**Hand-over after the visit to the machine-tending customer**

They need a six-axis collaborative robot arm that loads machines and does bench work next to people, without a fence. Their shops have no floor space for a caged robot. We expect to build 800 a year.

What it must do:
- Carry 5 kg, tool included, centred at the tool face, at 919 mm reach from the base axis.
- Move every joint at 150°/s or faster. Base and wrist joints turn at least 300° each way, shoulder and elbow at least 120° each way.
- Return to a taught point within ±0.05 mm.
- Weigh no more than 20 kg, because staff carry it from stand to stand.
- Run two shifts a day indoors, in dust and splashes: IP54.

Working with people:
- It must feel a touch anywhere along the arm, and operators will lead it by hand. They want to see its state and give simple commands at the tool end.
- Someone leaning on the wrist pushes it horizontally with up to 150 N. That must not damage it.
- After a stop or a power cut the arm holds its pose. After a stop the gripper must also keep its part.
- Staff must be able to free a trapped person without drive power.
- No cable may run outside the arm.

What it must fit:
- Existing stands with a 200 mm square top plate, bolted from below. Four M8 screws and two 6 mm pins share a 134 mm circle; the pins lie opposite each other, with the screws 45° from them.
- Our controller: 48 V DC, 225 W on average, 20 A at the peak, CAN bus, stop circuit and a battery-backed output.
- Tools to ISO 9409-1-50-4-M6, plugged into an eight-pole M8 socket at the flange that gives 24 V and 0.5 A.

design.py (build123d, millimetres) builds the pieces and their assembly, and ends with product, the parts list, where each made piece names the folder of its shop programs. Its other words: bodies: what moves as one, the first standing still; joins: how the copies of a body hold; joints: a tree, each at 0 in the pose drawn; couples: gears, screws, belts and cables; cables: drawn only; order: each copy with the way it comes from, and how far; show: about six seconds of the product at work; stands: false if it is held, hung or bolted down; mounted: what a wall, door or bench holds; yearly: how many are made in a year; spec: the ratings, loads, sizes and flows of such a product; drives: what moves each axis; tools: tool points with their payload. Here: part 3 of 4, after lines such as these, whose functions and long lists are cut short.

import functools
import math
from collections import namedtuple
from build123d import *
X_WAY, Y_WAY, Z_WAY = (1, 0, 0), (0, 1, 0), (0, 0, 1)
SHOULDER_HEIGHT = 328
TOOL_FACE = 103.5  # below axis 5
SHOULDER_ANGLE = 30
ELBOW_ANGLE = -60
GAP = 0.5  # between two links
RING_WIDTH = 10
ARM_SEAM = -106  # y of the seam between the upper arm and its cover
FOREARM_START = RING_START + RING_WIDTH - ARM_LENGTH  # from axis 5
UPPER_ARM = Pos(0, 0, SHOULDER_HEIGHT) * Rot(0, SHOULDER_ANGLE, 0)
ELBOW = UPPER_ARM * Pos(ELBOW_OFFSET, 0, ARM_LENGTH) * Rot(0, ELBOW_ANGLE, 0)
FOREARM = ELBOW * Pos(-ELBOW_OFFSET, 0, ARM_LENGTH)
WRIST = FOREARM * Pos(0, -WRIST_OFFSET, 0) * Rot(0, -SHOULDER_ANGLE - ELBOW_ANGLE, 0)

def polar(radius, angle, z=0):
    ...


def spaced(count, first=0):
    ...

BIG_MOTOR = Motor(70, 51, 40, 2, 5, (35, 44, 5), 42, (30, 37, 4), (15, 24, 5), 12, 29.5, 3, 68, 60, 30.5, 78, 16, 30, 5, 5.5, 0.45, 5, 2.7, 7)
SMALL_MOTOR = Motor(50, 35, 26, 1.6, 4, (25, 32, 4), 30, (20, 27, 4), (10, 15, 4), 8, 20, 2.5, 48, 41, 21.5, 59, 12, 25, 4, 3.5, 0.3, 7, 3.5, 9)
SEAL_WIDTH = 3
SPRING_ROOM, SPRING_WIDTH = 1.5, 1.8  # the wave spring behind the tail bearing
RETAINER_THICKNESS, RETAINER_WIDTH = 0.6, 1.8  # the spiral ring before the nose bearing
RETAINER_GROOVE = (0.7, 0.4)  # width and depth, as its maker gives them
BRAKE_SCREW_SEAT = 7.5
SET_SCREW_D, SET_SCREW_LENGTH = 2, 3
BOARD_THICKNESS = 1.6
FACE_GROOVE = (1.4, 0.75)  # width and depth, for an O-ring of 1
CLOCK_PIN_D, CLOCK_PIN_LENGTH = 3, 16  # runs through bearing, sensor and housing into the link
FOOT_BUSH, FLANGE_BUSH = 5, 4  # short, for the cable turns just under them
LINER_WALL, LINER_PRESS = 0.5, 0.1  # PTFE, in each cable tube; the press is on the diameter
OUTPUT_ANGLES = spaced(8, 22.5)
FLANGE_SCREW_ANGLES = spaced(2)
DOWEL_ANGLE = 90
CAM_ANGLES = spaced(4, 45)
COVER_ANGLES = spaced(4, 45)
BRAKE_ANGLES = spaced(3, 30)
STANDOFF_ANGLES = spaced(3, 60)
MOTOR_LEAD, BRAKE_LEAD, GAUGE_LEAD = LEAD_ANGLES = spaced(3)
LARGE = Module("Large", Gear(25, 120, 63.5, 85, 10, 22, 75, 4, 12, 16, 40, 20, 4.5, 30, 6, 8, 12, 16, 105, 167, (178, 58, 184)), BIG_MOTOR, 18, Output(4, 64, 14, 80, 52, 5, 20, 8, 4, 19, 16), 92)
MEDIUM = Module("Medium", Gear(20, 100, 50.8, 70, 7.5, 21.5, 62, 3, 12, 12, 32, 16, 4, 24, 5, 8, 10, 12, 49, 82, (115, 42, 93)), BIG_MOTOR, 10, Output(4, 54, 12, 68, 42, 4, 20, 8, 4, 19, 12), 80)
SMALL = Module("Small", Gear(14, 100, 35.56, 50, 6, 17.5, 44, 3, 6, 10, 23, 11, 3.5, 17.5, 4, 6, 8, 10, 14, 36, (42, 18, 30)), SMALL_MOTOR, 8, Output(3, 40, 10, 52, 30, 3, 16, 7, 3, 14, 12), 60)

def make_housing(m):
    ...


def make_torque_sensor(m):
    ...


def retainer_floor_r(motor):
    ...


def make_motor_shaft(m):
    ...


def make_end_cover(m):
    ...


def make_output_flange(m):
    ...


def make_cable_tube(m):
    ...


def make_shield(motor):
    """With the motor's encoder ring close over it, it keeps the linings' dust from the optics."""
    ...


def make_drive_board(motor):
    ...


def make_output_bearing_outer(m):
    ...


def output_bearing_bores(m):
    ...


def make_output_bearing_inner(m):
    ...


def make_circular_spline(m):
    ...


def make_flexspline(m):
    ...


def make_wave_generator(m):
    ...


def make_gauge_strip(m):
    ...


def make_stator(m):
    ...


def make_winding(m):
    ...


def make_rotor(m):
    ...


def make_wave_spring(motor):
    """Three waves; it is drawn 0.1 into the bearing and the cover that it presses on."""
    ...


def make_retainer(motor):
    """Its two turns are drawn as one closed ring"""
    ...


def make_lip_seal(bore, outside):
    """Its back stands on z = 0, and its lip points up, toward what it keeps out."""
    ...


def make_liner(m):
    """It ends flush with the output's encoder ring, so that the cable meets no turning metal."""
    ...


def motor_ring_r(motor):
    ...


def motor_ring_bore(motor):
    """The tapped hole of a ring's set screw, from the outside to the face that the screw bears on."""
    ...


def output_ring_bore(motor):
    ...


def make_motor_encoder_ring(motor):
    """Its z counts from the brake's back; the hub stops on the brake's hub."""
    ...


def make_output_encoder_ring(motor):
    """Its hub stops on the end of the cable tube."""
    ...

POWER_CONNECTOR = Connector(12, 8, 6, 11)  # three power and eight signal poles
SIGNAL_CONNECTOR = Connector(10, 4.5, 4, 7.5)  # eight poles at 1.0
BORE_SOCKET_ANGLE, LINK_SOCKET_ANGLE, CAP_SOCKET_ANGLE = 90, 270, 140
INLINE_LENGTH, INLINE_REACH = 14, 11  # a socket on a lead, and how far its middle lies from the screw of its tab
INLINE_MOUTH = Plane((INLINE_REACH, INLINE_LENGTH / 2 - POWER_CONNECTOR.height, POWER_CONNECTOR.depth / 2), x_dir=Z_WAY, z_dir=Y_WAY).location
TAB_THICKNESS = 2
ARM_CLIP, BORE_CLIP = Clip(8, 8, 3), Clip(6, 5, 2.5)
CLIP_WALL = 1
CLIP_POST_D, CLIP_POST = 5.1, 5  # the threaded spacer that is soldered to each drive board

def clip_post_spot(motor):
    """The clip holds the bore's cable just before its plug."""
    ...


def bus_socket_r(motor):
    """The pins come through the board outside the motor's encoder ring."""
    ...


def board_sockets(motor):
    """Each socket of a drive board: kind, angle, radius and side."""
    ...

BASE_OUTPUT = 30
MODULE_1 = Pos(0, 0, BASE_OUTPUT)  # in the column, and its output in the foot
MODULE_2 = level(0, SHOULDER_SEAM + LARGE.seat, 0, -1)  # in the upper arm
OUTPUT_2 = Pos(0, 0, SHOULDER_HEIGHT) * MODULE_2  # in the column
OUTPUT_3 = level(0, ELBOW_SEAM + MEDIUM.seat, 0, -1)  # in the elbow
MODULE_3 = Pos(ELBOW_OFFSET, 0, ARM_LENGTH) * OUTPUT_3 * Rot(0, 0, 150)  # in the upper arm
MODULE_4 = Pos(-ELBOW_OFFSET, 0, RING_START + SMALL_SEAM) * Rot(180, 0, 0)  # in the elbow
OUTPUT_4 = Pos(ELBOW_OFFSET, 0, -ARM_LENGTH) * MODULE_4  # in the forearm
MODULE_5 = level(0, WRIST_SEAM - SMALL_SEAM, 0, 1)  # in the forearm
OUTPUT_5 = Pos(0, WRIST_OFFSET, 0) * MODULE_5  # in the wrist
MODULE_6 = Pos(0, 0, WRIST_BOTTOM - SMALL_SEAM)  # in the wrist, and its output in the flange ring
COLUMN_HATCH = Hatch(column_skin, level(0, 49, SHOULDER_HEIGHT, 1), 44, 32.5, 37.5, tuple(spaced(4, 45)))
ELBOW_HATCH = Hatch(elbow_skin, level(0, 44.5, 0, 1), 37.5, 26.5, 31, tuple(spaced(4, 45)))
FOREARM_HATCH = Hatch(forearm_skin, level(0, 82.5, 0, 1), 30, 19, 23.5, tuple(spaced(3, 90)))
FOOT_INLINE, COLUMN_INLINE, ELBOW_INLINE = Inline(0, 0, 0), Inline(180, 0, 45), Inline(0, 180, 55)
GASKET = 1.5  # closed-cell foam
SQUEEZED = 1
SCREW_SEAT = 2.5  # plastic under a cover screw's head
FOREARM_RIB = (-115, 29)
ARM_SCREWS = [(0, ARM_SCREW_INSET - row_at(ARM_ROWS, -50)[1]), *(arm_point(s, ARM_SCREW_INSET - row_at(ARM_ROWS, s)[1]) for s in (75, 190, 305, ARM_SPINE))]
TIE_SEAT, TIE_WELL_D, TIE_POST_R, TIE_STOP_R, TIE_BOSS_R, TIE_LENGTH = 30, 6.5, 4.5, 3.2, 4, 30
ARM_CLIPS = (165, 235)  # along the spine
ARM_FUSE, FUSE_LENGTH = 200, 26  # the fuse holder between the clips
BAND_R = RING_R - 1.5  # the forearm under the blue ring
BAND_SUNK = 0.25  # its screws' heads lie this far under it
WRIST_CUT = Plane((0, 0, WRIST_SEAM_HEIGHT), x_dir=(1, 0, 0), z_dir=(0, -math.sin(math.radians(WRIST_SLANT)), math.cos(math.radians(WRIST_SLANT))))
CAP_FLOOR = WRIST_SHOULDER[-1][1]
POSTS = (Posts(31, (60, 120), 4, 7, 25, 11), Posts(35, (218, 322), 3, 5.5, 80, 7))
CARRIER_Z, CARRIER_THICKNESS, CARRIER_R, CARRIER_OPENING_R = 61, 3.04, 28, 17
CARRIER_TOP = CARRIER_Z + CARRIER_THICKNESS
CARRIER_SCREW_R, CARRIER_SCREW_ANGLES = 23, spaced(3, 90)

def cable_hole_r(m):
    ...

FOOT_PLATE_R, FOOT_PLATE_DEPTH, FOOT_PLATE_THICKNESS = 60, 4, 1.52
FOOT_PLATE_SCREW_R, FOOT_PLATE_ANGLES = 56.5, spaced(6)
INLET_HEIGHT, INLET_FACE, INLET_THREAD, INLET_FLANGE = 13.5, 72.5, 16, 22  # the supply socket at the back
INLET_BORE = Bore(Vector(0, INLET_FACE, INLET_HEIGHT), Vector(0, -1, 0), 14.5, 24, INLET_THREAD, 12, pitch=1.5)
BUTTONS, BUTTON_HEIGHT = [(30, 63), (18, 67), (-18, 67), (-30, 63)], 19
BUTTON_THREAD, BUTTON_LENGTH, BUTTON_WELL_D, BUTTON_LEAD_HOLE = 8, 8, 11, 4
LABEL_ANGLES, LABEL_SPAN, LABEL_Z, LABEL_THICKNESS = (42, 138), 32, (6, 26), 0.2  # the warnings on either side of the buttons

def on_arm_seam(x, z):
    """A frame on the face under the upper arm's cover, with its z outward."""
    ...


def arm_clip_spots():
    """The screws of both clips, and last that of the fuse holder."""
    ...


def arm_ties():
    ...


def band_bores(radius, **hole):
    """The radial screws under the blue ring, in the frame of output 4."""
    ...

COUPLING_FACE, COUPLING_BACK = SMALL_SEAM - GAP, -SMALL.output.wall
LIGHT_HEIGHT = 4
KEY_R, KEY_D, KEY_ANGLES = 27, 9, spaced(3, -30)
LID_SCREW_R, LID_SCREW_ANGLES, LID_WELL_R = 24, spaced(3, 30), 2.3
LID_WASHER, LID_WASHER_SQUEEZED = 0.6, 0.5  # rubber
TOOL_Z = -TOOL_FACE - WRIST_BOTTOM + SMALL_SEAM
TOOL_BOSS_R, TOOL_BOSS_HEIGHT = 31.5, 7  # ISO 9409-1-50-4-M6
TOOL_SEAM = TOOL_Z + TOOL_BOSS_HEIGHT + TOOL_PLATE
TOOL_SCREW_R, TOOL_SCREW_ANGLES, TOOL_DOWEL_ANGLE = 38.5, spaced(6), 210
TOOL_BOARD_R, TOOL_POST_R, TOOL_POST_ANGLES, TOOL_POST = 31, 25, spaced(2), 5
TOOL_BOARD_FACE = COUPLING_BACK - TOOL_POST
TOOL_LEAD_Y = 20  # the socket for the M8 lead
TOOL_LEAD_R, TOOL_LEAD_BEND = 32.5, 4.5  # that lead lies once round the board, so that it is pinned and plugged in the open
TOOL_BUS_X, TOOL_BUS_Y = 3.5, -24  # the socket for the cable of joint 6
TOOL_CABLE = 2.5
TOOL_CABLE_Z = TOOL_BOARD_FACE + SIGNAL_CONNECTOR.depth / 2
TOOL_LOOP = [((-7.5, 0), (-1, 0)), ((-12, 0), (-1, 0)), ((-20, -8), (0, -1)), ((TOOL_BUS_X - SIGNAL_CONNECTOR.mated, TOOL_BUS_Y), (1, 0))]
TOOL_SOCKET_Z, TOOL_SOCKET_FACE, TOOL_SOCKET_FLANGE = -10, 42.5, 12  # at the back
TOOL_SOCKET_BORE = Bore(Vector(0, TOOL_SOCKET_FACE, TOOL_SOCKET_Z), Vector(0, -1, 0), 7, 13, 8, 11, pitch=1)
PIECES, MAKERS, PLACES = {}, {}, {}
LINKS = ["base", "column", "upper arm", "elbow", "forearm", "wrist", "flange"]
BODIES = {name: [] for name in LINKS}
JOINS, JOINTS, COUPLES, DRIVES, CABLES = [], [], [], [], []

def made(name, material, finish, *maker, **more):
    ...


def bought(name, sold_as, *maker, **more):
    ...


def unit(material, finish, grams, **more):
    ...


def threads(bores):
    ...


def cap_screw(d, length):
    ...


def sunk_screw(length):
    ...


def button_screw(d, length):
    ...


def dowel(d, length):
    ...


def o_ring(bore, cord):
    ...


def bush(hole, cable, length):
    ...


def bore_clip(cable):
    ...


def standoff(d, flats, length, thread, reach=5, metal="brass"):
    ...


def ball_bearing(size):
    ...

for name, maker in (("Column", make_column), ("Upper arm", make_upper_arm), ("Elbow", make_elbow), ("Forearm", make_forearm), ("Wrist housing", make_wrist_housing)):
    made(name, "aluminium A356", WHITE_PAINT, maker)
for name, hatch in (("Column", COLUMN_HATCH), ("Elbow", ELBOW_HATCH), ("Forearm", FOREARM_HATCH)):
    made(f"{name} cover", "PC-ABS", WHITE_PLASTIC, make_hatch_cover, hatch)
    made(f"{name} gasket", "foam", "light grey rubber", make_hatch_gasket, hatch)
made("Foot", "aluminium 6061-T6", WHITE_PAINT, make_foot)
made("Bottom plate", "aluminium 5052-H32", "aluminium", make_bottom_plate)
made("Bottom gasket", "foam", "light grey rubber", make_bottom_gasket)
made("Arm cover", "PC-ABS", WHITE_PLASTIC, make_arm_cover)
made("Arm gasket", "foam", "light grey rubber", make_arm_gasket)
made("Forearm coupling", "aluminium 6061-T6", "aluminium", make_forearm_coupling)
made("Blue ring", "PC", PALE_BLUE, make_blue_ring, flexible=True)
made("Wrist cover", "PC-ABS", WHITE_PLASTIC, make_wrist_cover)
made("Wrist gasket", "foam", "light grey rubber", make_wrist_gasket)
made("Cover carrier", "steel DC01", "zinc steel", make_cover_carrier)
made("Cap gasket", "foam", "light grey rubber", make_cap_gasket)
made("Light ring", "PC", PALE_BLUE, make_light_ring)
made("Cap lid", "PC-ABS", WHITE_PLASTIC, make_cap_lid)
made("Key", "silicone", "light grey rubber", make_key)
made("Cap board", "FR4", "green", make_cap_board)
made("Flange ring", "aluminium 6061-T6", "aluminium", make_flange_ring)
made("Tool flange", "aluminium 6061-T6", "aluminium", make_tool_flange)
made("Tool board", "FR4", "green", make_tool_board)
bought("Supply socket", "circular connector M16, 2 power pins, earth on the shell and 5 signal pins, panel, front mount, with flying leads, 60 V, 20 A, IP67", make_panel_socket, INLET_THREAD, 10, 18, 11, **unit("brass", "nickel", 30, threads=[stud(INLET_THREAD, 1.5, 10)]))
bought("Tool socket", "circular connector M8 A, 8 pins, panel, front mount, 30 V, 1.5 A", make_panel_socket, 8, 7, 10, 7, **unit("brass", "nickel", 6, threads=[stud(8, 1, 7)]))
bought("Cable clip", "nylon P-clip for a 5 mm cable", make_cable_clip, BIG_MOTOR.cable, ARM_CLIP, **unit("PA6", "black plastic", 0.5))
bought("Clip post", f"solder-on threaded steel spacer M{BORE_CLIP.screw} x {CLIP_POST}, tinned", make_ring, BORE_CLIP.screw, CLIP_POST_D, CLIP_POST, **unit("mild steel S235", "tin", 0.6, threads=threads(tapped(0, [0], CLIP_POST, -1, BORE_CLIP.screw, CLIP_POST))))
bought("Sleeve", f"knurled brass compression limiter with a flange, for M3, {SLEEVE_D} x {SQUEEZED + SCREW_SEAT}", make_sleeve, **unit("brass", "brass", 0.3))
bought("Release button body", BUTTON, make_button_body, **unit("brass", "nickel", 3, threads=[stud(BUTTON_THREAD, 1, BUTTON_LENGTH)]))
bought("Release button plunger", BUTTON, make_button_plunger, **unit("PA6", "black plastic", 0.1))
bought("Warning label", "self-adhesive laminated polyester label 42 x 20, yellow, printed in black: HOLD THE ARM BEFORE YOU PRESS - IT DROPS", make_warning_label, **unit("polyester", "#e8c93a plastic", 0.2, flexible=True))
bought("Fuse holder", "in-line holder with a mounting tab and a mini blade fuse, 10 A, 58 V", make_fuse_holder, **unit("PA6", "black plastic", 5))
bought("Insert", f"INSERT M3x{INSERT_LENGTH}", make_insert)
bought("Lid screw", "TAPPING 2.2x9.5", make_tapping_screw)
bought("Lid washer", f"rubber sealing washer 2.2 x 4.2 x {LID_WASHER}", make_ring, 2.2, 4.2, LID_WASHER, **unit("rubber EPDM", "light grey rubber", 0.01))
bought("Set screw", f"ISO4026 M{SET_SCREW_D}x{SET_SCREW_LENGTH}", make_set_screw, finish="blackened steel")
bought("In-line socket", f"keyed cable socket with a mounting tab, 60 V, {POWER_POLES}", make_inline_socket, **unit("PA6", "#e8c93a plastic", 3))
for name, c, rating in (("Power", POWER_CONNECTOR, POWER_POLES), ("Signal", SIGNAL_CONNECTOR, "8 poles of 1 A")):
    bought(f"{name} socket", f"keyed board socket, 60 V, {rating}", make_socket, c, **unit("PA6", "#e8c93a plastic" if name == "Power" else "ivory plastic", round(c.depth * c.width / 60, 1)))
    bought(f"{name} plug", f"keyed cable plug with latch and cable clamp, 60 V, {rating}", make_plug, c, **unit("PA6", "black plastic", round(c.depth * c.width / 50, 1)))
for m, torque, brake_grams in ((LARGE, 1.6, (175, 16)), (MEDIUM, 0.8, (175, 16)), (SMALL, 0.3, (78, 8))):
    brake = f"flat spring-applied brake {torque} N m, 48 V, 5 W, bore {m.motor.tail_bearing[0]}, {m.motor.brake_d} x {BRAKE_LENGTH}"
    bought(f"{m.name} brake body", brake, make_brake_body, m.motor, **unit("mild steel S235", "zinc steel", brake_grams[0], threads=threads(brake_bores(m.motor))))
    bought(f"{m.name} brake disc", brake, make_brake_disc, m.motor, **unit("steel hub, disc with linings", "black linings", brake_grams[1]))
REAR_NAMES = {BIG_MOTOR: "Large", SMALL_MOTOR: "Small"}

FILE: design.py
for m, preload, spring_grams, ring_grams in ((LARGE, 40, 0.7, 7), (SMALL, 25, 0.3, 9)):
    n, motor, code = m.name, m.motor, "reflective optical absolute code disc {:g} on a hub, bore {}"
    spring_d = motor.tail_bearing[1] - 0.4
    made(f"{n} end cover", "aluminium 6061-T6", "aluminium", make_end_cover, m)
    made(f"{n} shield", "steel DC01", "zinc steel", make_shield, motor)
    made(f"{n} drive board", "FR4", "green", make_drive_board, motor)
    bought(f"{n} motor encoder ring", code.format(2 * motor_ring_r(motor), motor.tail_bearing[0]), make_motor_encoder_ring, motor, **unit("aluminium", "aluminium", ring_grams, threads=threads([motor_ring_bore(motor)])))
    bought(f"{n} output encoder ring", code.format(motor.output_ring_d, motor.tube_bearing[0]), make_output_encoder_ring, motor, **unit("aluminium", "aluminium", 3, threads=threads([output_ring_bore(motor)])))
    bought(f"{n} wave spring", f"wave spring washer for a ball bearing, {spring_d:g} x {spring_d - 2 * SPRING_WIDTH:g} x {motor.spring_t}, {preload} N at {SPRING_ROOM} high", make_wave_spring, motor, **unit("spring steel", "bright steel", spring_grams, flexible=True))
    retainer = f"light spiral retaining ring for a {motor.nose_bearing[0]} mm shaft, {RETAINER_WIDTH} x {RETAINER_THICKNESS}, groove {2 * retainer_floor_r(motor):g} x {RETAINER_GROOVE[0]}"
    bought(f"{n} retaining ring", retainer, make_retainer, motor, **unit("spring steel", "bright steel", round(0.027 * motor.nose_bearing[0], 1), flexible=True))
    bought(f"{n} shaft seal", f"PTFE lip shaft seal {m.motor.nose_bearing[0]} x {m.motor.seal_d} x {SEAL_WIDTH}", make_lip_seal, m.motor.nose_bearing[0], m.motor.seal_d, **unit("rubber FKM", "brown rubber", 2))
for m, torque, amps, motor_grams, bearing_grams in ((LARGE, 1.25, 12, (161, 110, 112), (320, 280)), (MEDIUM, 0.75, 7.2, (89, 100, 62), (235, 165)), (SMALL, 0.25, 3.4, (40, 43, 32), (140, 75))):
    n, g, o = m.name, m.gear, m.output
    gear = f"strain wave reducer, {'high-torque ' * (m is SMALL)}cup component set {g.size}, {g.ratio} to 1, hollow wave generator, {g.rated} N m average, {g.peak} N m peak"
    motor = f"frameless torque motor {m.motor.stator_d} x {m.stack}, bore {m.motor.rotor_bore}, {torque} N m, 48 V, {amps} A, 3600 rpm, with thermistor"
    bearing = f"flanged crossed roller bearing for strain wave size {g.size}, {m.flange_d} x {o.width}, sealed"
    made(f"{n} housing", "aluminium 6061-T6", "aluminium", make_housing, m)
    made(f"{n} torque sensor", "aluminium 7075-T6", "aluminium", make_torque_sensor, m)
    made(f"{n} motor shaft", "steel C45", "blackened steel", make_motor_shaft, m)
    made(f"{n} output flange", "aluminium 7075-T6", "aluminium", make_output_flange, m)
    made(f"{n} cable tube", "stainless steel 303", "stainless steel", make_cable_tube, m)
    bought(f"{n} circular spline", gear, make_circular_spline, m, **unit("cast iron", "grey steel", g.grams[0]))
    bought(f"{n} flexspline", gear, make_flexspline, m, **unit("alloy steel", "bright steel", g.grams[1]))
    bought(f"{n} wave generator", gear, make_wave_generator, m, **unit("bearing steel", "bright steel", g.grams[2]))
    bought(f"{n} stator", motor, make_stator, m, **unit("laminated silicon steel", "steel", motor_grams[0]))
    bought(f"{n} winding", motor, make_winding, m, **unit("copper, potted", "copper", motor_grams[1]))
    bought(f"{n} rotor", motor, make_rotor, m, **unit("steel ring with neodymium magnets", "nickel", motor_grams[2]))
    bought(f"{n} output bearing outer ring", bearing, make_output_bearing_outer, m, **unit("bearing steel", "ground steel", bearing_grams[0]))
    bought(f"{n} output bearing inner ring", bearing, make_output_bearing_inner, m, **unit("bearing steel", "ground steel", bearing_grams[1], threads=threads(output_bearing_bores(m))))
    bought(f"{n} strain gauges", f"full strain gauge bridge for aluminium, 1000 ohm, with a thermistor, on a flex strip for a {m.waist_d:g} mm tube", make_gauge_strip, m, **unit("polyimide", "#c8832a plastic", 1, flexible=True))
    liner = f"PTFE tube {m.motor.tube_bore} x {m.motor.tube_bore - 2 * LINER_WALL:g}, cut to {m.tube_end + 0.5:g}"
    bought(f"{n} bore liner", liner, make_liner, m, **unit("PTFE", "white plastic", round(0.0033 * m.motor.tube_bore * m.tube_end, 1)))
    bought(f"{n} gap seal", f"low-friction lip shaft seal {o.body_d} x {m.gap_seal_d} x {SEAL_WIDTH}", make_lip_seal, o.body_d, m.gap_seal_d, **unit("rubber NBR", "black rubber", 3))


# ---------------------------------------------------------------- putting it together
FLIP = Rot(180, 0, 0)
TRUNK, BRANCH, SHEATH = BIG_MOTOR.cable, SMALL_MOTOR.cable, "dark grey rubber"
BORE_CABLES = {1: TRUNK, 2: TRUNK, 3: BRANCH, 4: BRANCH, 5: BRANCH, 6: TOOL_CABLE}
PLUGGED_IN_PLACE, OPEN_SOCKETS = (2, 3, 6), {}  # these drives lie open in their links until the covers go on


def fit(piece, body, *places):
    """Places copies of a piece on a body, and gives their names."""
    first = len(PLACES.setdefault(piece, []))
    PLACES[piece] += places
    names = [f"{piece}-{first + k + 1}" for k in range(len(places))]
    BODIES.setdefault(body, []).extend(names)
    return names


def copies(piece):
    make, *sizes = MAKERS[piece]
    shape = make(*sizes)
    return [place * shape for place in PLACES[piece]]


def circle_of(frame, radius, angles, z, way=1):
    """Places on a bolt circle, with the heads toward way."""
    return [frame * Pos(polar(radius, a, z)) * (Pos() if way > 0 else FLIP) for a in angles]


def spot(frame, *point):
    return tuple((frame * Pos(*point)).position)


def heading(frame, *way):
    return tuple((Vector(spot(frame, *way)) - frame.position).normalized())


def put(names, frame, way, travel=140):
    return {"put": names, "from": heading(frame, 0, 0, way), "travel": travel}


def group(name, frame, way, *steps, travel=140):
    return [{"group": name, "steps": list(steps)}, put([f"@{name}"], frame, way, travel)]


def join(a, b, how):
    JOINS.append([a[0], b[0], how])


def lead(d, finish, *legs):
    """A cable; each leg is a body, a frame, and points with their directions in that frame."""
    CABLES.append({"d": d, "finish": finish, "through": [[body, spot(frame, *p), heading(frame, *way)] for body, frame, *points in legs for p, way in points]})


def plug_in(kind, body, socket, place, travel=20):
    plug = fit(f"{kind} plug", body, place)
    join(plug, socket, "press")  # a latch holds it
    return put(plug, place, 1, travel)


def connect(kind, body, board, place, later=None):
    """Solders a socket to a board and plugs it, unless it is named for later; gives the steps."""
    socket = fit(f"{kind} socket", body, place)
    join(socket, board, "solder")
    if later:
        OPEN_SOCKETS[later] = kind, body, socket, place
    return [put(socket, place, 1, 20), *([] if later else [plug_in(kind, body, socket, place)])]


def fit_drive_board(k, m, at, body):
    board = fit(f"{REAR_NAMES[m.motor]} drive board", body, at * Pos(0, 0, m.board_face))
    post = fit("Clip post", body, at * Pos(*clip_post_spot(m.motor), m.board_face + BOARD_THICKNESS))
    join(post, board, "solder")
    steps = [{"put": board}, put(post, at, 1, 20)]
    for name, (kind, angle, radius, side) in board_sockets(m.motor).items():
        place = at * Rot(0, 0, angle) * Pos(radius, 0, m.board_face) * (Pos(0, 0, BOARD_THICKNESS) if side > 0 else FLIP)
        steps += connect(kind, body, board, place, (k, name) if name == "cap" or name == "link" and k in PLUGGED_IN_PLACE else None)
    up, out, r, low = (0, 0, 1), (1, 0, 0), m.motor.lead_r, m.board_face - SIGNAL_CONNECTOR.mated
    lead(m.motor.lead, "red silicone", (body, at * Rot(0, 0, MOTOR_LEAD), ((r, 0, m.cover_face - 1), up), ((r, 0, m.board_face - POWER_CONNECTOR.mated), up)))
    lead(1.2, "blue silicone", (body, at * Rot(0, 0, BRAKE_LEAD), ((r - 4.5, 0, low - 4.5), out), ((r, 0, low), up)))
    skin_r, rear_r, bend, hole = m.body_d / 2 + 0.5, m.rear_d / 2 + 0.5, 1.6, m.lead_hole
    step = [((skin_r, 0, m.wall_face + 4), up), ((rear_r, 0, m.wall_face + 18), up)] if m.body_d > m.rear_d else []
    lead(  # the gauges' flex lead is taped flat to the housing
        0.4, "#c8832a plastic",
        (body, at * Rot(0, 0, m.slot_angle), ((m.waist_d / 2 + 0.4, 0, hole), out), ((skin_r - bend, 0, hole), out), ((skin_r, 0, hole + bend), up), *step, ((rear_r, 0, m.cover_face - 5), up)),
        (body, at * Rot(0, 0, GAUGE_LEAD), ((rear_r, 0, low - 2), up), ((rear_r - 4, 0, low + 2), (-1, 0, 0)), ((r + SIGNAL_CONNECTOR.depth / 2, 0, low + 2), (-1, 0, 0))),
    )
    return steps

def fit_joint(k, name, m, at, out, carrier, driven, axis, travel):
    """Builds module k at the frame at on the body carrier, with its output at the frame out on the body driven. Gives the steps that put it into its link."""
    n, rear, g, o, motor, spinning = m.name, REAR_NAMES[m.motor], m.gear, m.output, m.motor, f"{name} rotor"
    fixed = lambda piece, z=0: fit(piece, carrier, at * Pos(0, 0, z))
    turning = lambda piece, z=0: fit(piece, spinning, at * Pos(0, 0, z))
    output = lambda piece, z=0: fit(piece, driven, out * Pos(0, 0, z))
    screws = lambda piece, body, frame, radius, angles, z, way: put(fit(piece, body, *circle_of(frame, radius, angles, z, way)), at, way, 60)

    def bearing(size, z, fit_outer, fit_inner):
        return [place(ring, z) for place, ring in zip((fit_outer, fit_inner), ball_bearing(size))]

    def set_screw(bore, body, frame):
        place = frame * Pos(0, 0, m.brake_end) * Plane(bore.at + bore.along * (bore.thread - SET_SCREW_LENGTH), z_dir=-bore.along).location
        return put(fit("Set screw", body, place), place, 1, 30)

    housing, stator, winding, sensor, spline, outer = (fixed(f"{n} {p}") for p in ("housing", "stator", "winding", "torque sensor", "circular spline", "output bearing outer ring"))
    shaft, rotor, cam = (turning(f"{n} {p}") for p in ("motor shaft", "rotor", "wave generator"))
    inner, cup, flange, tube = (output(f"{n} {p}") for p in ("output bearing inner ring", "flexspline", "output flange", "cable tube"))
    seal = fit(f"{rear} shaft seal", carrier, at * Pos(0, 0, m.wall_face + 1 + SEAL_WIDTH) * FLIP)  # its lip faces the gear's grease
    cover, gauges = fixed(f"{rear} end cover", m.cover_face), fixed(f"{n} strain gauges")
    disc, motor_ring, output_ring = turning(f"{n} brake disc", m.brake_face), turning(f"{rear} motor encoder ring", m.brake_end), output(f"{rear} output encoder ring", m.brake_end)
    pin = fit(dowel(o.dowel, 2 * o.dowel + 4), driven, out * Pos(polar(o.circle / 2, DOWEL_ANGLE, -3.5)))
    clock_pin = fit(dowel(CLOCK_PIN_D, CLOCK_PIN_LENGTH), carrier, at * Pos(polar(m.bolt_r, m.pin_angle, m.head_face)))
    # Each ball bearing is tight on the motor shaft alone, and is pressed by that ring. The nose bearing is bonded into the housing and takes the wave generator's thrust both ways:
    #   its inner ring lies between the shaft's shoulder and a retaining ring.
    nose, tail = bearing(motor.nose_bearing, m.nose_face, fixed, turning), bearing(motor.tail_bearing, m.tail_face, fixed, turning)
    retainer = turning(f"{rear} retaining ring", m.nose_face - RETAINER_THICKNESS)
    front, back = (bearing(motor.tube_bearing, z, turning, output) for z in (m.spline_end + 2, m.shaft_end - motor.tube_bearing[2]))
    liner, clip = output(f"{n} bore liner"), at * Pos(*clip_post_spot(motor), m.board_face + BOARD_THICKNESS + CLIP_POST) * Rot(0, 0, 180)
    for a, b in ((seal, housing), (liner, tube), (pin, flange), (clock_pin, housing), (nose[1], shaft), (tail[1], shaft), (front[0], shaft), (back[0], shaft)):
        join(a, b, "press")
    for a, b in ((stator, housing), (rotor, shaft), (nose[0], housing), (gauges, sensor), (tube, flange)):
        join(a, b, "glue")
    steps = [
        {"put": housing}, put(clock_pin, at, -1), put(seal, at, 1), put(stator + winding, at, 1),
        *group(
            f"shaft {k}", at, 1, {"put": shaft}, put(rotor, at, 1), *(put(sum(rings, []), at, way) for rings, way in ((nose, -1), (tail, 1), (front, -1), (back, 1))),
            {"put": retainer, "in_place": "opened"},
        ),
        put(fixed(f"{rear} wave spring", m.tail_face + motor.tail_bearing[2]), at, 1), put(cover, at, 1),
        screws(cap_screw(2.5, 10), carrier, at, m.rear_d / 2 - 2.5, COVER_ANGLES, m.cover_face + 6, 1),
        put(cam, at, -1), screws(cap_screw(motor.cam_screw, g.cam_length), spinning, at, motor.cam_circle / 2, CAM_ANGLES, m.spline_face + 0.3, -1),
        *group(
            f"gear {k}", at, -1, {"put": outer + inner}, put(cup, at, 1), screws(cap_screw(g.boss_screw, g.boss_length), driven, out, g.boss_circle / 2, spaced(g.boss_screws), m.boss_face + g.boss_t, 1),
            put(fixed(o_ring(m.spigot_d, 1), m.bearing_end - FACE_GROOVE[1] / 2), at, 1),
            *group(
                f"sensor {k}", at, 1, {"put": sensor}, {"put": gauges, "in_place": "wound"}, {"put": fixed(o_ring(m.front_bore - 3, 1.5), sum(m.groove) / 2), "in_place": "opened"},
                put(spline, at, 1), screws(cap_screw(g.screw, g.length), carrier, at, g.circle / 2, spaced(g.screws), m.spline_end, 1),
            ),
        ),
        screws(cap_screw(3, 12), carrier, at, m.bolt_r, m.own_angles, m.head_face, -1),
        *group(f"output {k}", at, -1, {"put": flange}, put(output(o_ring(o.hub_d, 1), o.plate + FACE_GROOVE[1] / 2), at, 1), put(tube, at, -1), put(pin, at, -1)),
        screws(sunk_screw(8), driven, out, o.circle / 2, FLANGE_SCREW_ANGLES, 0, -1),
        put(fixed(f"{n} brake body", m.brake_face) + disc, at, 1), screws(cap_screw(2.5, 12), carrier, at, motor.brake_circle / 2, BRAKE_ANGLES, m.brake_face + BRAKE_SCREW_SEAT, 1),
        put(fixed(f"{rear} shield", m.brake_end), at, 1),
        put(motor_ring, at, 1), set_screw(motor_ring_bore(motor), spinning, at), put(output_ring, at, 1), set_screw(output_ring_bore(motor), driven, out), put(liner, at, 1),
        screws(standoff(2.5, 5, motor.standoff, 4.5), carrier, at, motor.brake_circle / 2, STANDOFF_ANGLES, m.shield_end, 1),
        *group(f"drive {k}", at, 1, *fit_drive_board(k, m, at, carrier)),
        screws(cap_screw(2.5, 5), carrier, at, motor.brake_circle / 2, STANDOFF_ANGLES, m.board_face + BOARD_THICKNESS, 1),
        put(fit(bore_clip(BORE_CABLES[k]), carrier, clip), at, 1, 30), put(fit(button_screw(BORE_CLIP.screw, 6), carrier, clip * Pos(0, 0, TAB_THICKNESS)), at, 1, 30),
    ]
    on, moves = LINKS[k - 1], LINKS[k]
    # The range is the controller's: no joint has a hard stop.
    JOINTS.append({"name": name, "type": "hinge", "on": on, "moves": moves, "at": spot(at, 0, 0, 0), "axis": axis, "range": travel})
    JOINTS.append({"name": spinning, "type": "hinge", "on": carrier, "moves": spinning, "at": spot(at, 0, 0, m.stack_face), "axis": axis})
    COUPLES.append({"follows": spinning, "drive": name, "ratio": g.ratio if carrier == moves else -g.ratio, "between": cam + cup, "unit": True})
    DRIVES.append({"joint": name, "by": stator + rotor, "rated": g.rated, "peak": g.peak, "speed": 180, "brake": True})
    return [*group(f"module {k}", at, -1, *steps), screws(cap_screw(3, 20), carrier, at, m.bolt_r, m.link_angles, m.head_face, -1)]


def gap_seal(m, out, body, link):
    """Its lip faces the gap between the links, and runs on the plain land of the output bearing's outer ring."""
    seal = fit(f"{m.name} gap seal", body, out * Pos(0, 0, m.output.plate))
    join(seal, link, "press")
    return put(seal, out, 1, 40)


def clamp_bush(k, m, body, link, length=None):
    """It is closed round the bore's cable and pressed into the link's hole from behind, as far as the output's face."""
    length = length or m.output.wall + 2
    guard = fit(bush(2 * cable_hole_r(m), BORE_CABLES[k], length), body, OUT[k] * Pos(0, 0, -length))
    join(guard, link, "press")
    return put(guard, OUT[k], -1)


def inline_seat(k, m, inline):
    return OUT[k] * Pos(polar(m.output.circle / 2, inline.angle, -m.output.wall - inline.post)) * Rot(0, 0, inline.turn) * FLIP


def couple(k, m, body, inline):
    """Screws the socket of the link's own lead down in the opening, and plugs the bore's cable into it."""
    seat = inline_seat(k, m, inline)
    post = [put(fit(standoff(4, 7, inline.post, 7, 6), body, seat * Pos(0, 0, -inline.post)), seat, 1, 100)] if inline.post else []
    socket = fit("In-line socket", body, seat)
    way_in = [tuple(Vector(heading(seat, *way)) * length) for way, length in ((Y_WAY, POWER_CONNECTOR.height), (Z_WAY, 60))]
    return [
        *post, put(socket, seat, 1, 60), put(fit(cap_screw(4, 8), body, seat * Pos(0, 0, TAB_THICKNESS)), seat, 1, 60),
        {"put": plug_in("Power", body, socket, seat * INLINE_MOUTH)["put"], "path": way_in},
    ]


def output_screws(m, out, body):
    o = m.output
    return put(fit(cap_screw(o.screw, o.length), body, *circle_of(out, o.circle / 2, OUTPUT_ANGLES, -o.wall, -1)), out, -1)


def sleeves(cover, body, seats):
    """They are pressed into the cover's bosses from inside."""
    names = fit("Sleeve", body, *seats)
    for name in names:
        join([name], cover, "press")
    return put(names, seats[0], -1, 100)


def cover_screws(body, seats, length):
    return put(fit(button_screw(3, length), body, *(seat * Pos(0, 0, SQUEEZED + SCREW_SEAT) for seat in seats)), seats[0], 1, 80)


def close_hatch(name, hatch, link, body):
    at = link * hatch.frame
    cover, seats = fit(f"{name} cover", body, at), circle_of(at, hatch.screw_r, hatch.angles, 0)
    return [
        put(fit(f"{name} gasket", body, at * Pos(0, 0, (SQUEEZED - GASKET) / 2)), at, 1, 40),
        *group(f"{body} cover", at, 1, {"put": cover}, sleeves(cover, body, seats), travel=40), cover_screws(body, seats, 8),
    ]


def lid_screw(k, place):
    """It brings its sealing washer with it."""
    washer = fit("Lid washer", "wrist", place * Pos(0, 0, -(LID_WASHER + LID_WASHER_SQUEEZED) / 2))
    return group(f"lid screw {k}", place, 1, {"put": fit("Lid screw", "wrist", place)}, put(washer, place, -1, 15), travel=30)


WORLD = Pos()
AT = {1: MODULE_1, 2: UPPER_ARM * MODULE_2, 3: UPPER_ARM * MODULE_3, 4: ELBOW * MODULE_4, 5: FOREARM * MODULE_5, 6: WRIST * MODULE_6}
OUT = {1: MODULE_1, 2: OUTPUT_2, 3: ELBOW * OUTPUT_3, 4: FOREARM * OUTPUT_4, 5: WRIST * OUTPUT_5, 6: WRIST * MODULE_6}
foot, column, arm, elbow = fit("Foot", "base", WORLD), fit("Column", "column", WORLD), fit("Upper arm", "upper arm", UPPER_ARM), fit("Elbow", "elbow", ELBOW)
coupling, forearm, wrist, flange_ring = fit("Forearm coupling", "forearm", OUT[4]), fit("Forearm", "forearm", FOREARM), fit("Wrist housing", "wrist", WRIST), fit("Flange ring", "flange", OUT[6])
blue_ring = fit("Blue ring", "forearm", FOREARM * Pos(0, 0, FOREARM_START - RING_WIDTH + GAP))
join(blue_ring, forearm, "clamp")
tool_pin = fit(dowel(3, 8), "flange", OUT[6] * Pos(polar(TOOL_SCREW_R, TOOL_DOWEL_ANGLE, TOOL_SEAM - 3)))
join(tool_pin, flange_ring, "press")
TOOL_BOARD = OUT[6] * Pos(0, 0, TOOL_BOARD_FACE - BOARD_THICKNESS)
TOOL_LEAD = TOOL_BOARD * Plane((0, TOOL_LEAD_Y, BOARD_THICKNESS + SIGNAL_CONNECTOR.depth / 2), x_dir=Z_WAY, z_dir=Y_WAY).location  # this socket lies on its side
TOOL_BUS = OUT[6] * Plane((TOOL_BUS_X, TOOL_BUS_Y, TOOL_CABLE_Z), x_dir=Z_WAY, z_dir=(-1, 0, 0)).location  # and so does this
CAP = WRIST * Pos(0, 0, CAP_FLOOR)
tool_board, cap_board = fit("Tool board", "flange", TOOL_BOARD), fit("Cap board", "wrist", CAP)
cap_lid, light_ring = fit("Cap lid", "wrist", CAP), fit("Light ring", "wrist", CAP)
join(light_ring, cap_lid, "glue")  # all round, which seals the seam
ARM_FACE = UPPER_ARM * on_arm_seam(0, 0)
CLIPS = [UPPER_ARM * on_arm_seam(*p) for p in arm_clip_spots()]
inlet, tool_socket = Plane(INLET_BORE.at, z_dir=(0, 1, 0)).location, OUT[6] * Plane(TOOL_SOCKET_BORE.at, z_dir=(0, 1, 0)).location
band_screws = [OUT[4] * Plane(b.at, z_dir=-b.along).location for b in band_bores(BAND_R - BAND_SUNK, d=3, depth=0)]
TURNS = [-360, 360]
BEND_ANGLE = -SHOULDER_ANGLE - ELBOW_ANGLE - 180
TIE_BOSSES = [UPPER_ARM * tie * Pos(0, 0, TIE_LENGTH) * FLIP for tie in arm_ties()]
arm_cover, inserts = fit("Arm cover", "upper arm", UPPER_ARM), fit("Insert", "upper arm", *TIE_BOSSES)
ARM_SEATS, WRIST_SEATS = [UPPER_ARM * on_arm_seam(*p) for p in ARM_SCREWS], circle_of(WRIST, CARRIER_SCREW_R, CARRIER_SCREW_ANGLES, CARRIER_TOP)
wrist_cover, buttons = fit("Wrist cover", "wrist", WRIST), [Plane((x, y, BUTTON_HEIGHT), z_dir=Y_WAY).location for x, y in BUTTONS]
for insert in inserts:
    join([insert], arm_cover, "press")  # it is melted in
labels = fit("Warning label", "base", *(Rot(0, 0, a) for a in LABEL_ANGLES))
for label in labels:
    join([label], foot, "glue")

# The screws of covers, clips and sockets, and the arm cover's standoffs, go in dry at 0.5 N m: they are bought with an all-round polyamide patch, which locks them and seals
#   the threads that run through a wall. No liquid locker comes near plastic. All other screws get a medium thread locker; the tool flange's machined seam gets a flange sealant.
# The leads of motor, brake and gauges go in with their plugs on. The cable of a bore is threaded, pinned, clipped and tested on the bench and stays with its module.
#   Its far plug passes the link's bare hole as the link goes on; then, with the joint at its zero, the slit bush goes in from behind.
# Drives 1 and 4 go in with a lead plugged on, which is fed ahead of them to the hatch; the foot's leads are pinned into their socket once the supply socket and the buttons are in.
#   The cable of joint 4 is drawn out of the forearm's mouth and plugged onto drive 5 there; its spare length is taken up through the hatch as that module goes in.
ORDER = [
    {"put": column},
    *fit_joint(1, "base turn", LARGE, AT[1], OUT[1], "column", "base", (0, 0, 1), TURNS),
    *group(
        "foot", WORLD, -1, {"put": foot}, gap_seal(LARGE, OUT[1], "base", foot), put(fit("Supply socket", "base", inlet), inlet, 1, 30),
        *(put(fit("Release button body", "base", place) + fit("Release button plunger", "base", place), place, 1, 30) for place in buttons),
        *(put([label], Plane((0, 0, 0), z_dir=polar(1, a)).location, 1, 30) for label, a in zip(labels, LABEL_ANGLES)),
    ),
    output_screws(LARGE, OUT[1], "base"),
    clamp_bush(1, LARGE, "base", foot, FOOT_BUSH),
    *couple(1, LARGE, "base", FOOT_INLINE),
    put(fit("Bottom gasket", "base", Pos(0, 0, FOOT_PLATE_DEPTH + (SQUEEZED - GASKET) / 2)), WORLD, -1, 30),
    put(fit("Bottom plate", "base", Pos(0, 0, FOOT_PLATE_DEPTH - FOOT_PLATE_THICKNESS)), WORLD, -1, 30),
    put(fit(button_screw(3, 8), "base", *circle_of(WORLD, FOOT_PLATE_SCREW_R, FOOT_PLATE_ANGLES, FOOT_PLATE_DEPTH - FOOT_PLATE_THICKNESS, -1)), WORLD, -1, 30),
    gap_seal(LARGE, OUT[2], "column", column),
    *group(
        "upper arm", OUT[2], 1, {"put": arm},
        *fit_joint(2, "shoulder", LARGE, AT[2], OUT[2], "upper arm", "column", (0, 1, 0), [-160 - SHOULDER_ANGLE, 150 - SHOULDER_ANGLE]),
        *fit_joint(3, "elbow", MEDIUM, AT[3], OUT[3], "upper arm", "elbow", (0, -1, 0), [-170 + ELBOW_ANGLE, 140 + ELBOW_ANGLE]),
        put(fit("Cable clip", "upper arm", *CLIPS[:-1]) + fit("Fuse holder", "upper arm", CLIPS[-1]), ARM_FACE, 1, 30),
        put(fit(button_screw(3, 8), "upper arm", *(c * Pos(0, 0, TAB_THICKNESS) for c in CLIPS)), ARM_FACE, 1, 30),
        *(plug_in(*OPEN_SOCKETS[k, "link"]) for k in (2, 3)),
    ),
    output_screws(LARGE, OUT[2], "column"),
    clamp_bush(2, LARGE, "column", column),
    *couple(2, LARGE, "column", COLUMN_INLINE),
    *group(
        "elbow", OUT[3], -1, {"put": elbow}, gap_seal(MEDIUM, OUT[3], "elbow", elbow),
        *fit_joint(4, "roll", SMALL, AT[4], OUT[4], "elbow", "forearm", heading(FOREARM, 0, 0, 1), TURNS),
        *group("coupling", OUT[4], -1, {"put": coupling}, gap_seal(SMALL, OUT[4], "forearm", coupling)),
        output_screws(SMALL, OUT[4], "forearm"), clamp_bush(4, SMALL, "forearm", coupling),
    ),
    output_screws(MEDIUM, OUT[3], "elbow"),
    clamp_bush(3, MEDIUM, "elbow", elbow),
    *couple(3, MEDIUM, "elbow", ELBOW_INLINE),
    put(forearm, OUT[4], -1),
    *(put(fit(sunk_screw(8), "forearm", place), place, 1, 30) for place in band_screws),
    {"put": blue_ring, "in_place": "opened"},
    *fit_joint(5, "bend", SMALL, AT[5], OUT[5], "forearm", "wrist", (0, 1, 0), [end - BEND_ANGLE for end in TURNS]),
    *group("wrist", OUT[5], -1, {"put": wrist}, gap_seal(SMALL, OUT[5], "wrist", wrist)),
    output_screws(SMALL, OUT[5], "wrist"),
    clamp_bush(5, SMALL, "wrist", wrist),
    *fit_joint(6, "tool", SMALL, AT[6], OUT[6], "wrist", "flange", (0, 0, -1), TURNS),
    *(plug_in(*OPEN_SOCKETS[6, name]) for name in ("link", "cap")),
    *group("flange ring", OUT[6], -1, {"put": flange_ring}, gap_seal(SMALL, OUT[6], "flange", flange_ring), put(tool_pin, OUT[6], -1, 30), put(fit("Tool socket", "flange", tool_socket), tool_socket, 1, 30)),
    output_screws(SMALL, OUT[6], "flange"),
    clamp_bush(6, SMALL, "flange", flange_ring, FLANGE_BUSH),
    put(fit(standoff(2.5, 5, TOOL_POST, 4), "flange", *circle_of(OUT[6], TOOL_POST_R, TOOL_POST_ANGLES, COUPLING_BACK, -1)), OUT[6], -1, 30),
    *group("tool board", OUT[6], -1, {"put": tool_board}, *connect("Signal", "flange", tool_board, TOOL_BUS), *connect("Signal", "flange", tool_board, TOOL_LEAD)),
    put(fit(button_screw(2.5, 5), "flange", *circle_of(TOOL_BOARD, TOOL_POST_R, TOOL_POST_ANGLES, 0, -1)), OUT[6], -1, 30),
    put(fit("Tool flange", "flange", OUT[6]), OUT[6], -1, 30),
    put(fit(sunk_screw(12), "flange", *circle_of(OUT[6], TOOL_SCREW_R, TOOL_SCREW_ANGLES, TOOL_Z + TOOL_BOSS_HEIGHT + 0.1, -1)), OUT[6], -1, 30),
    *(put(fit(standoff(p.size, p.flats, p.length, 7, 2 * p.size, "stainless steel"), "wrist", *circle_of(WRIST, p.r, p.angles, CARRIER_Z - p.length)), WRIST, 1, 60) for p in POSTS),
    put(fit("Cover carrier", "wrist", WRIST * Pos(0, 0, CARRIER_Z)), WRIST, 1, 30),
    *(put(fit(cap_screw(p.size, 8), "wrist", *circle_of(WRIST, p.r, p.angles, CARRIER_TOP)), WRIST, 1, 30) for p in POSTS),
    put(fit("Wrist gasket", "wrist", WRIST * WRIST_CUT.offset(-(SQUEEZED + GASKET) / 2).location), WRIST, 1),
    *group("wrist cover", WRIST, 1, {"put": wrist_cover}, sleeves(wrist_cover, "wrist", WRIST_SEATS)),
    cover_screws("wrist", WRIST_SEATS, 8),
    put(fit("Cap gasket", "wrist", CAP * Pos(0, 0, -(SQUEEZED + GASKET) / 2)), CAP, 1, 30),
    *group("cap board", CAP, 1, {"put": cap_board}, *connect("Signal", "wrist", cap_board, CAP * FLIP)),
    put(fit("Key", "wrist", *circle_of(CAP, KEY_R, KEY_ANGLES, BOARD_THICKNESS)), CAP, 1, 30),
    *group("cap lid", CAP, 1, {"put": cap_lid}, put(light_ring, CAP, -1, 30), travel=30),
    *(step for k, place in enumerate(circle_of(CAP, LID_SCREW_R, LID_SCREW_ANGLES, LIGHT_HEIGHT), 1) for step in lid_screw(k, place)),
    put(fit("Arm gasket", "upper arm", UPPER_ARM * Pos(0, (GASKET - SQUEEZED) / 2, 0)), ARM_FACE, 1, 80),
    *group(
        "arm cover", ARM_FACE, 1, {"put": arm_cover}, sleeves(arm_cover, "upper arm", ARM_SEATS),
        put(inserts, ARM_FACE, -1, 20), put(fit(standoff(3, 5.5, TIE_LENGTH, 7), "upper arm", *TIE_BOSSES), ARM_FACE, -1, 20), travel=80,
    ),
    put(fit(cap_screw(3, TIE_SEAT + 5), "upper arm", *(UPPER_ARM * tie * Pos(0, 0, -TIE_SEAT) * FLIP for tie in arm_ties())), ARM_FACE, -1, 50),
    cover_screws("upper arm", ARM_SEATS, 10),
    *close_hatch("Column", COLUMN_HATCH, WORLD, "column"),
    *close_hatch("Elbow", ELBOW_HATCH, ELBOW, "elbow"),
    *close_hatch("Forearm", FOREARM_HATCH, FOREARM, "forearm"),
]

# ---------------------------------------------------------------- harness
# Each run is a bundle of fine-stranded FEP cores in a braided sleeve. In a bore they lie loose, without the sleeve and with 2 mm to spare, between the clamping bush in the link
#   and the clip on the drive board: a full turn shears the thickest core's insulation by 5 %, and none of it reaches a plug. Each bundle is drawn as one cable
PLUG_TOP = BOARD_THICKNESS + POWER_CONNECTOR.mated  # over a drive board's underside
PLUG_SIDE = PLUG_TOP - 2.5


def against(way):
    return tuple(-v for v in way)


def backward(*legs):
    return [(body, frame, *((p, against(way)) for p, way in points[::-1])) for body, frame, *points in legs[::-1]]


def through_bore(k, m, driven, carrier):
    """From the output's clamping bush along the axis, where it is free to twist, and through the clip to the plug beside the bore."""
    cable, plug = BORE_CABLES[k], bus_socket_r(m.motor) - POWER_CONNECTOR.depth / 2
    bend, z = 3 * cable, m.board_face + BOARD_THICKNESS + CLIP_POST + CLIP_WALL + cable / 2
    return [(driven, OUT[k], ((0, 0, 0), Z_WAY)), (carrier, AT[k], ((0, 0, z - bend), Z_WAY), ((0, bend, z), Y_WAY), ((0, plug, z), Y_WAY))]


def at_inline(k, m, body, inline, plug):
    """Where a lead enters an in-line socket's back, or the bore's cable leaves its plug."""
    return (body, inline_seat(k, m, inline) * INLINE_MOUTH, ((0, 0, POWER_CONNECTOR.mated if plug else POWER_CONNECTOR.height - INLINE_LENGTH), Z_WAY))


def from_link_plug(k, m, carrier, upright):
    r = bus_socket_r(m.motor)
    return (carrier, AT[k], ((0, -r, m.board_face + PLUG_TOP), Z_WAY) if upright else ((0, -r - POWER_CONNECTOR.depth / 2, m.board_face + PLUG_SIDE), against(Y_WAY)))


CLIP_Y = ARM_SEAM - TRUNK / 2 - CLIP_WALL
FOOT_SOCKET = at_inline(1, LARGE, "base", FOOT_INLINE, False)
lead(TRUNK, SHEATH, ("base", WORLD, ((0, INLET_FACE - 10, INLET_HEIGHT), against(Y_WAY)), ((0, 50, INLET_HEIGHT), against(Y_WAY)), ((18, 29, 14), (1, -0.15, 0))), FOOT_SOCKET)
for x, y in BUTTONS:
    round_the_screws = [((x + 7, 35, BUTTON_HEIGHT), X_WAY), ((14, 35, BUTTON_HEIGHT), X_WAY)] if x < 0 else []
    lead(1.5, SHEATH, ("base", WORLD, ((x, y - BUTTON_LENGTH, BUTTON_HEIGHT), against(Y_WAY)), ((x, 42, BUTTON_HEIGHT), against(Y_WAY)), *round_the_screws), FOOT_SOCKET)
lead(
    TRUNK, SHEATH, at_inline(1, LARGE, "base", FOOT_INLINE, True),
    ("base", WORLD, ((19, -40, 12), (-0.5, -0.4, -0.1)), ((-16, -43, 13), (-1.3, 0.7, -0.4)), ((-13, -5, 9), (1.3, 0.5, 0.2)), ((0, 0, BASE_OUTPUT - FOOT_BUSH), Z_WAY)), *through_bore(1, LARGE, "base", "column"),
)
lead(TRUNK, SHEATH, from_link_plug(1, LARGE, "column", True), ("column", WORLD, ((-8, -10, 215), (-0.1, 0.4, 1)), ((0, 22, 270), (0.3, 0.5, 1))), at_inline(2, LARGE, "column", COLUMN_INLINE, False))
lead(
    TRUNK, SHEATH, at_inline(2, LARGE, "column", COLUMN_INLINE, True),
    ("column", Pos(0, 0, SHOULDER_HEIGHT), ((-2, 32, 30), (-0.9, -0.3, 0)), ((-16, 16, 10), (0.4, -0.5, -0.8)), ((0, -11, 0), against(Y_WAY))), *through_bore(2, LARGE, "column", "upper arm"),
)
lead(
    TRUNK, SHEATH, from_link_plug(2, LARGE, "upper arm", False),
    ("upper arm", UPPER_ARM, ((0, -141, 68), (0, 0.35, 1)), ((0, CLIP_Y, ARM_CLIPS[0] - 8), Z_WAY), ((0, CLIP_Y, ARM_FUSE - FUSE_LENGTH / 2), Z_WAY)),
)
lead(
    TRUNK, SHEATH, ("upper arm", UPPER_ARM, ((0, CLIP_Y, ARM_FUSE + FUSE_LENGTH / 2), Z_WAY), ((0, CLIP_Y, ARM_CLIPS[1] + 8), Z_WAY), ((20, -136, 346), (0.5, -0.4, 0.9))),
    *backward(from_link_plug(3, MEDIUM, "upper arm", False)),
)
lead(
    BRANCH, SHEATH, *backward(*through_bore(3, MEDIUM, "elbow", "upper arm")), ("elbow", ELBOW, ((0, -25, 0), Y_WAY), ((20, 8, -7), (0.3, 0.6, -0.7)), ((5, 26, -29), (-0.7, 0.4, 0))),
    *backward(at_inline(3, MEDIUM, "elbow", ELBOW_INLINE, True)),
)
lead(BRANCH, SHEATH, *backward(at_inline(3, MEDIUM, "elbow", ELBOW_INLINE, False)), ("elbow", ELBOW, ((-26, 10, 42), (-0.5, -0.4, 0.8))), *backward(from_link_plug(4, SMALL, "elbow", True)))
lead(
    BRANCH, SHEATH, *backward(*through_bore(4, SMALL, "forearm", "elbow")),
    ("forearm", FOREARM, ((0, 0, -175), Z_WAY), ((0, 12, FOREARM_RIB[0]), (0, 0.3, 1)), ((0, 38, -55), (0.2, 0.5, 1)), ((27, 47, -1), (0.4, 0.5, 0.6)), ((6, 73, 6), (-0.7, -0.1, -0.6))),
    *backward(from_link_plug(5, SMALL, "forearm", True)),
)
lead(
    BRANCH, SHEATH, *backward(*through_bore(5, SMALL, "wrist", "forearm")), ("wrist", WRIST, ((0, 52, 0), against(Y_WAY)), ((0, 34, 20), Z_WAY), ((0, 8, 55), against(Y_WAY))),
    *backward(from_link_plug(6, SMALL, "wrist", True)),
)
lead(
    TOOL_CABLE, SHEATH, *backward(*through_bore(6, SMALL, "flange", "wrist")),
    ("flange", OUT[6], ((0, 0, TOOL_CABLE_Z + 3 * TOOL_CABLE), against(Z_WAY)), *(((*p, TOOL_CABLE_Z), (*way, 0)) for p, way in TOOL_LOOP)),
)
lead(  # by its loop the plug comes up through the wrist cover to the cap board
    2, SHEATH, ("wrist", AT[6] * Rot(0, 0, CAP_SOCKET_ANGLE), ((SMALL_MOTOR.lead_r, 0, SMALL.board_face + BOARD_THICKNESS + SIGNAL_CONNECTOR.mated), Z_WAY)),
    ("wrist", CAP, ((-9, 2, -36), (0.4, -1, 0.1)), ((-17, -11, -34), (-1, 0, 0.1)), ((-28, 0, -31), (0, 1, 0.2)), ((-17, 9, -26), (1, -0.2, 0.4)), ((0, 0, -SIGNAL_CONNECTOR.mated), Z_WAY)),
)
lead(
    1.5, SHEATH,
    ("flange", OUT[6] * Pos(0, 0, TOOL_SOCKET_Z), ((0, TOOL_SOCKET_FACE - 7, 0), against(Y_WAY)), ((TOOL_LEAD_BEND, TOOL_SOCKET_FACE - 7 - TOOL_LEAD_BEND, 0), X_WAY)),
    *(("flange", OUT[6] * Rot(0, 0, angle), ((TOOL_LEAD_R, 0, TOOL_SOCKET_Z), against(Y_WAY))) for angle in (45, -45, -135, -225)),
    ("flange", TOOL_LEAD, ((0, -TOOL_LEAD_BEND, SIGNAL_CONNECTOR.mated + TOOL_LEAD_BEND), Y_WAY), ((0, 0, SIGNAL_CONNECTOR.mated), against(Z_WAY))),
)

if __name__ == "__main__":
    assembly = Compound(children=[
        *copies("Column"),  # Column
        *copies("Upper arm"),  # Upper arm
        *copies("Elbow"),  # Elbow
        *copies("Forearm"),  # Forearm
        *copies("Wrist housing"),  # Wrist housing
        *copies("Column cover"),  # Column cover
        *copies("Column gasket"),  # Column gasket
        *copies("Elbow cover"),  # Elbow cover
        *copies("Elbow gasket"),  # Elbow gasket
        *copies("Forearm cover"),  # Forearm cover
        *copies("Forearm gasket"),  # Forearm gasket
        *copies("Foot"),  # Foot
        *copies("Bottom plate"),  # Bottom plate
        *copies("Bottom gasket"),  # Bottom gasket
        *copies("Arm cover"),  # Arm cover
        *copies("Arm gasket"),  # Arm gasket
        *copies("Forearm coupling"),  # Forearm coupling
        *copies("Blue ring"),  # Blue ring
        *copies("Wrist cover"),  # Wrist cover
        *copies("Wrist gasket"),  # Wrist gasket
        *copies("Cover carrier"),  # Cover carrier
        *copies("Cap gasket"),  # Cap gasket
        *copies("Light ring"),  # Light ring
        *copies("Cap lid"),  # Cap lid
        *copies("Key"),  # Key
        *copies("Cap board"),  # Cap board
        *copies("Flange ring"),  # Flange ring
        *copies("Tool flange"),  # Tool flange
        *copies("Tool board"),  # Tool board
        *copies("Supply socket"),  # Supply socket
        *copies("Tool socket"),  # Tool socket
        *copies("Cable clip"),  # Cable clip
        *copies("Clip post"),  # Clip post
        *copies("Sleeve"),  # Sleeve
        *copies("Release button body"),  # Release button body
        *copies("Release button plunger"),  # Release button plunger
        *copies("Warning label"),  # Warning label
        *copies("Fuse holder"),  # Fuse holder
        *copies("Insert"),  # Insert
        *copies("Lid screw"),  # Lid screw
        *copies("Lid washer"),  # Lid washer
        *copies("Set screw"),  # Set screw
        *copies("In-line socket"),  # In-line socket
        *copies("Power socket"),  # Power socket
        *copies("Power plug"),  # Power plug
        *copies("Signal socket"),  # Signal socket
        *copies("Signal plug"),  # Signal plug
        *copies("Large brake body"),  # Large brake body
        *copies("Large brake disc"),  # Large brake disc
        *copies("Medium brake body"),  # Medium brake body
        *copies("Medium brake disc"),  # Medium brake disc
        *copies("Small brake body"),  # Small brake body
        *copies("Small brake disc"),  # Small brake disc
        *copies("Large end cover"),  # Large end cover
        *copies("Large shield"),  # Large shield
        *copies("Large drive board"),  # Large drive board
        *copies("Large motor encoder ring"),  # Large motor encoder ring
        *copies("Large output encoder ring"),  # Large output encoder ring
        *copies("Large wave spring"),  # Large wave spring
        *copies("Large retaining ring"),  # Large retaining ring
        *copies("Large shaft seal"),  # Large shaft seal
        *copies("Small end cover"),  # Small end cover
        *copies("Small shield"),  # Small shield
        *copies("Small drive board"),  # Small drive board
        *copies("Small motor encoder ring"),  # Small motor encoder ring
        *copies("Small output encoder ring"),  # Small output encoder ring
        *copies("Small wave spring"),  # Small wave spring
        *copies("Small retaining ring"),  # Small retaining ring
        *copies("Small shaft seal"),  # Small shaft seal
        *copies("Large housing"),  # Large housing
        *copies("Large torque sensor"),  # Large torque sensor
        *copies("Large motor shaft"),  # Large motor shaft
        *copies("Large output flange"),  # Large output flange
        *copies("Large cable tube"),  # Large cable tube
        *copies("Large circular spline"),  # Large circular spline
        *copies("Large flexspline"),  # Large flexspline
        *copies("Large wave generator"),  # Large wave generator
        *copies("Large stator"),  # Large stator
        *copies("Large winding"),  # Large winding
        *copies("Large rotor"),  # Large rotor
        *copies("Large output bearing outer ring"),  # Large output bearing outer ring
        *copies("Large output bearing inner ring"),  # Large output bearing inner ring
        *copies("Large strain gauges"),  # Large strain gauges
        *copies("Large bore liner"),  # Large bore liner
        *copies("Large gap seal"),  # Large gap seal
        *copies("Medium housing"),  # Medium housing
        *copies("Medium torque sensor"),  # Medium torque sensor
        *copies("Medium motor shaft"),  # Medium motor shaft
        *copies("Medium output flange"),  # Medium output flange
        *copies("Medium cable tube"),  # Medium cable tube
        *copies("Medium circular spline"),  # Medium circular spline
        *copies("Medium flexspline"),  # Medium flexspline
        *copies("Medium wave generator"),  # Medium wave generator
        *copies("Medium stator"),  # Medium stator
        *copies("Medium winding"),  # Medium winding
        *copies("Medium rotor"),  # Medium rotor
        *copies("Medium output bearing outer ring"),  # Medium output bearing outer ring
        *copies("Medium output bearing inner ring"),  # Medium output bearing inner ring
        *copies("Medium strain gauges"),  # Medium strain gauges
        *copies("Medium bore liner"),  # Medium bore liner
        *copies("Medium gap seal"),  # Medium gap seal
        *copies("Small housing"),  # Small housing
        *copies("Small torque sensor"),  # Small torque sensor
        *copies("Small motor shaft"),  # Small motor shaft
        *copies("Small output flange"),  # Small output flange
        *copies("Small cable tube"),  # Small cable tube
        *copies("Small circular spline"),  # Small circular spline
        *copies("Small flexspline"),  # Small flexspline
        *copies("Small wave generator"),  # Small wave generator
        *copies("Small stator"),  # Small stator
        *copies("Small winding"),  # Small winding
        *copies("Small rotor"),  # Small rotor
        *copies("Small output bearing outer ring"),  # Small output bearing outer ring
        *copies("Small output bearing inner ring"),  # Small output bearing inner ring
        *copies("Small strain gauges"),  # Small strain gauges
        *copies("Small bore liner"),  # Small bore liner
        *copies("Small gap seal"),  # Small gap seal
        *copies("Dowel 3x8"),  # Dowel 3x8
        *copies("Dowel 4x12"),  # Dowel 4x12
        *copies("Dowel 3x16"),  # Dowel 3x16
        *copies("Bearing 35x44x5 outer ring"),  # Bearing 35x44x5 outer ring
        *copies("Bearing 35x44x5 inner ring"),  # Bearing 35x44x5 inner ring
        *copies("Bearing 30x37x4 outer ring"),  # Bearing 30x37x4 outer ring
        *copies("Bearing 30x37x4 inner ring"),  # Bearing 30x37x4 inner ring
        *copies("Bearing 15x24x5 outer ring"),  # Bearing 15x24x5 outer ring
        *copies("Bearing 15x24x5 inner ring"),  # Bearing 15x24x5 inner ring
        *copies("Cap screw M2.5x10"),  # Cap screw M2.5x10
        *copies("Cap screw M3x16"),  # Cap screw M3x16
        *copies("Cap screw M6x12"),  # Cap screw M6x12
        *copies("O-ring 74x1"),  # O-ring 74x1
        *copies("O-ring 85x1.5"),  # O-ring 85x1.5
        *copies("Cap screw M4x16"),  # Cap screw M4x16
        *copies("Cap screw M3x12"),  # Cap screw M3x12
        *copies("O-ring 19x1"),  # O-ring 19x1
        *copies("Countersunk screw M3x8"),  # Countersunk screw M3x8
        *copies("Cap screw M2.5x12"),  # Cap screw M2.5x12
        *copies("Standoff M2.5x7"),  # Standoff M2.5x7
        *copies("Cap screw M2.5x5"),  # Cap screw M2.5x5
        *copies("Bore cable clip 5"),  # Bore cable clip 5
        *copies("Button screw M2.5x6"),  # Button screw M2.5x6
        *copies("Cap screw M3x20"),  # Cap screw M3x20
        *copies("Cap screw M5x20"),  # Cap screw M5x20
        *copies("Clamping bush 22x5x5"),  # Clamping bush 22x5x5
        *copies("Cap screw M4x8"),  # Cap screw M4x8

        *copies("Button screw M3x8"),  # Button screw M3x8
        *copies("Cap screw M5x10"),  # Cap screw M5x10
        *copies("O-ring 61x1"),  # O-ring 61x1
        *copies("O-ring 70x1.5"),  # O-ring 70x1.5
        *copies("Bore cable clip 4"),  # Bore cable clip 4
        *copies("Clamping bush 22x5x10"),  # Clamping bush 22x5x10
        *copies("Standoff M4x45"),  # Standoff M4x45
        *copies("Dowel 3x10"),  # Dowel 3x10
        *copies("Bearing 25x32x4 outer ring"),  # Bearing 25x32x4 outer ring
        *copies("Bearing 25x32x4 inner ring"),  # Bearing 25x32x4 inner ring
        *copies("Bearing 20x27x4 outer ring"),  # Bearing 20x27x4 outer ring
        *copies("Bearing 20x27x4 inner ring"),  # Bearing 20x27x4 inner ring
        *copies("Bearing 10x15x4 outer ring"),  # Bearing 10x15x4 outer ring
        *copies("Bearing 10x15x4 inner ring"),  # Bearing 10x15x4 inner ring
        *copies("O-ring 46x1"),  # O-ring 46x1
        *copies("O-ring 50x1.5"),  # O-ring 50x1.5
        *copies("Cap screw M3x10"),  # Cap screw M3x10
        *copies("O-ring 14x1"),  # O-ring 14x1
        *copies("Standoff M2.5x9"),  # Standoff M2.5x9
        *copies("Clamping bush 18x4x9"),  # Clamping bush 18x4x9
        *copies("Cap screw M4x20"),  # Cap screw M4x20
        *copies("Clamping bush 22x4x10"),  # Clamping bush 22x4x10
        *copies("Standoff M4x55"),  # Standoff M4x55
        *copies("Bore cable clip 2.5"),  # Bore cable clip 2.5
        *copies("Clamping bush 18x2.5x4"),  # Clamping bush 18x2.5x4
        *copies("Standoff M2.5x5"),  # Standoff M2.5x5
        *copies("Button screw M2.5x5"),  # Button screw M2.5x5
        *copies("Countersunk screw M3x12"),  # Countersunk screw M3x12
        *copies("Standoff M4x25"),  # Standoff M4x25
        *copies("Standoff M3x80"),  # Standoff M3x80
        *copies("Cap screw M3x8"),  # Cap screw M3x8
        *copies("Standoff M3x30"),  # Standoff M3x30
        *copies("Cap screw M3x35"),  # Cap screw M3x35
        *copies("Button screw M3x10"),  # Button screw M3x10
    ])

product = {
    "name": "Six-axis collaborative arm, 5 kg, 919 mm",
    "yearly": 800,
    "pieces": PIECES,
    "bodies": BODIES,
    "joins": JOINS,
    "joints": JOINTS,
    "couples": COUPLES,
    "drives": DRIVES,
    "tools": [{"on": "Tool flange-1", "at": spot(WRIST, 0, 0, -TOOL_FACE), "payload_kg": 5}],
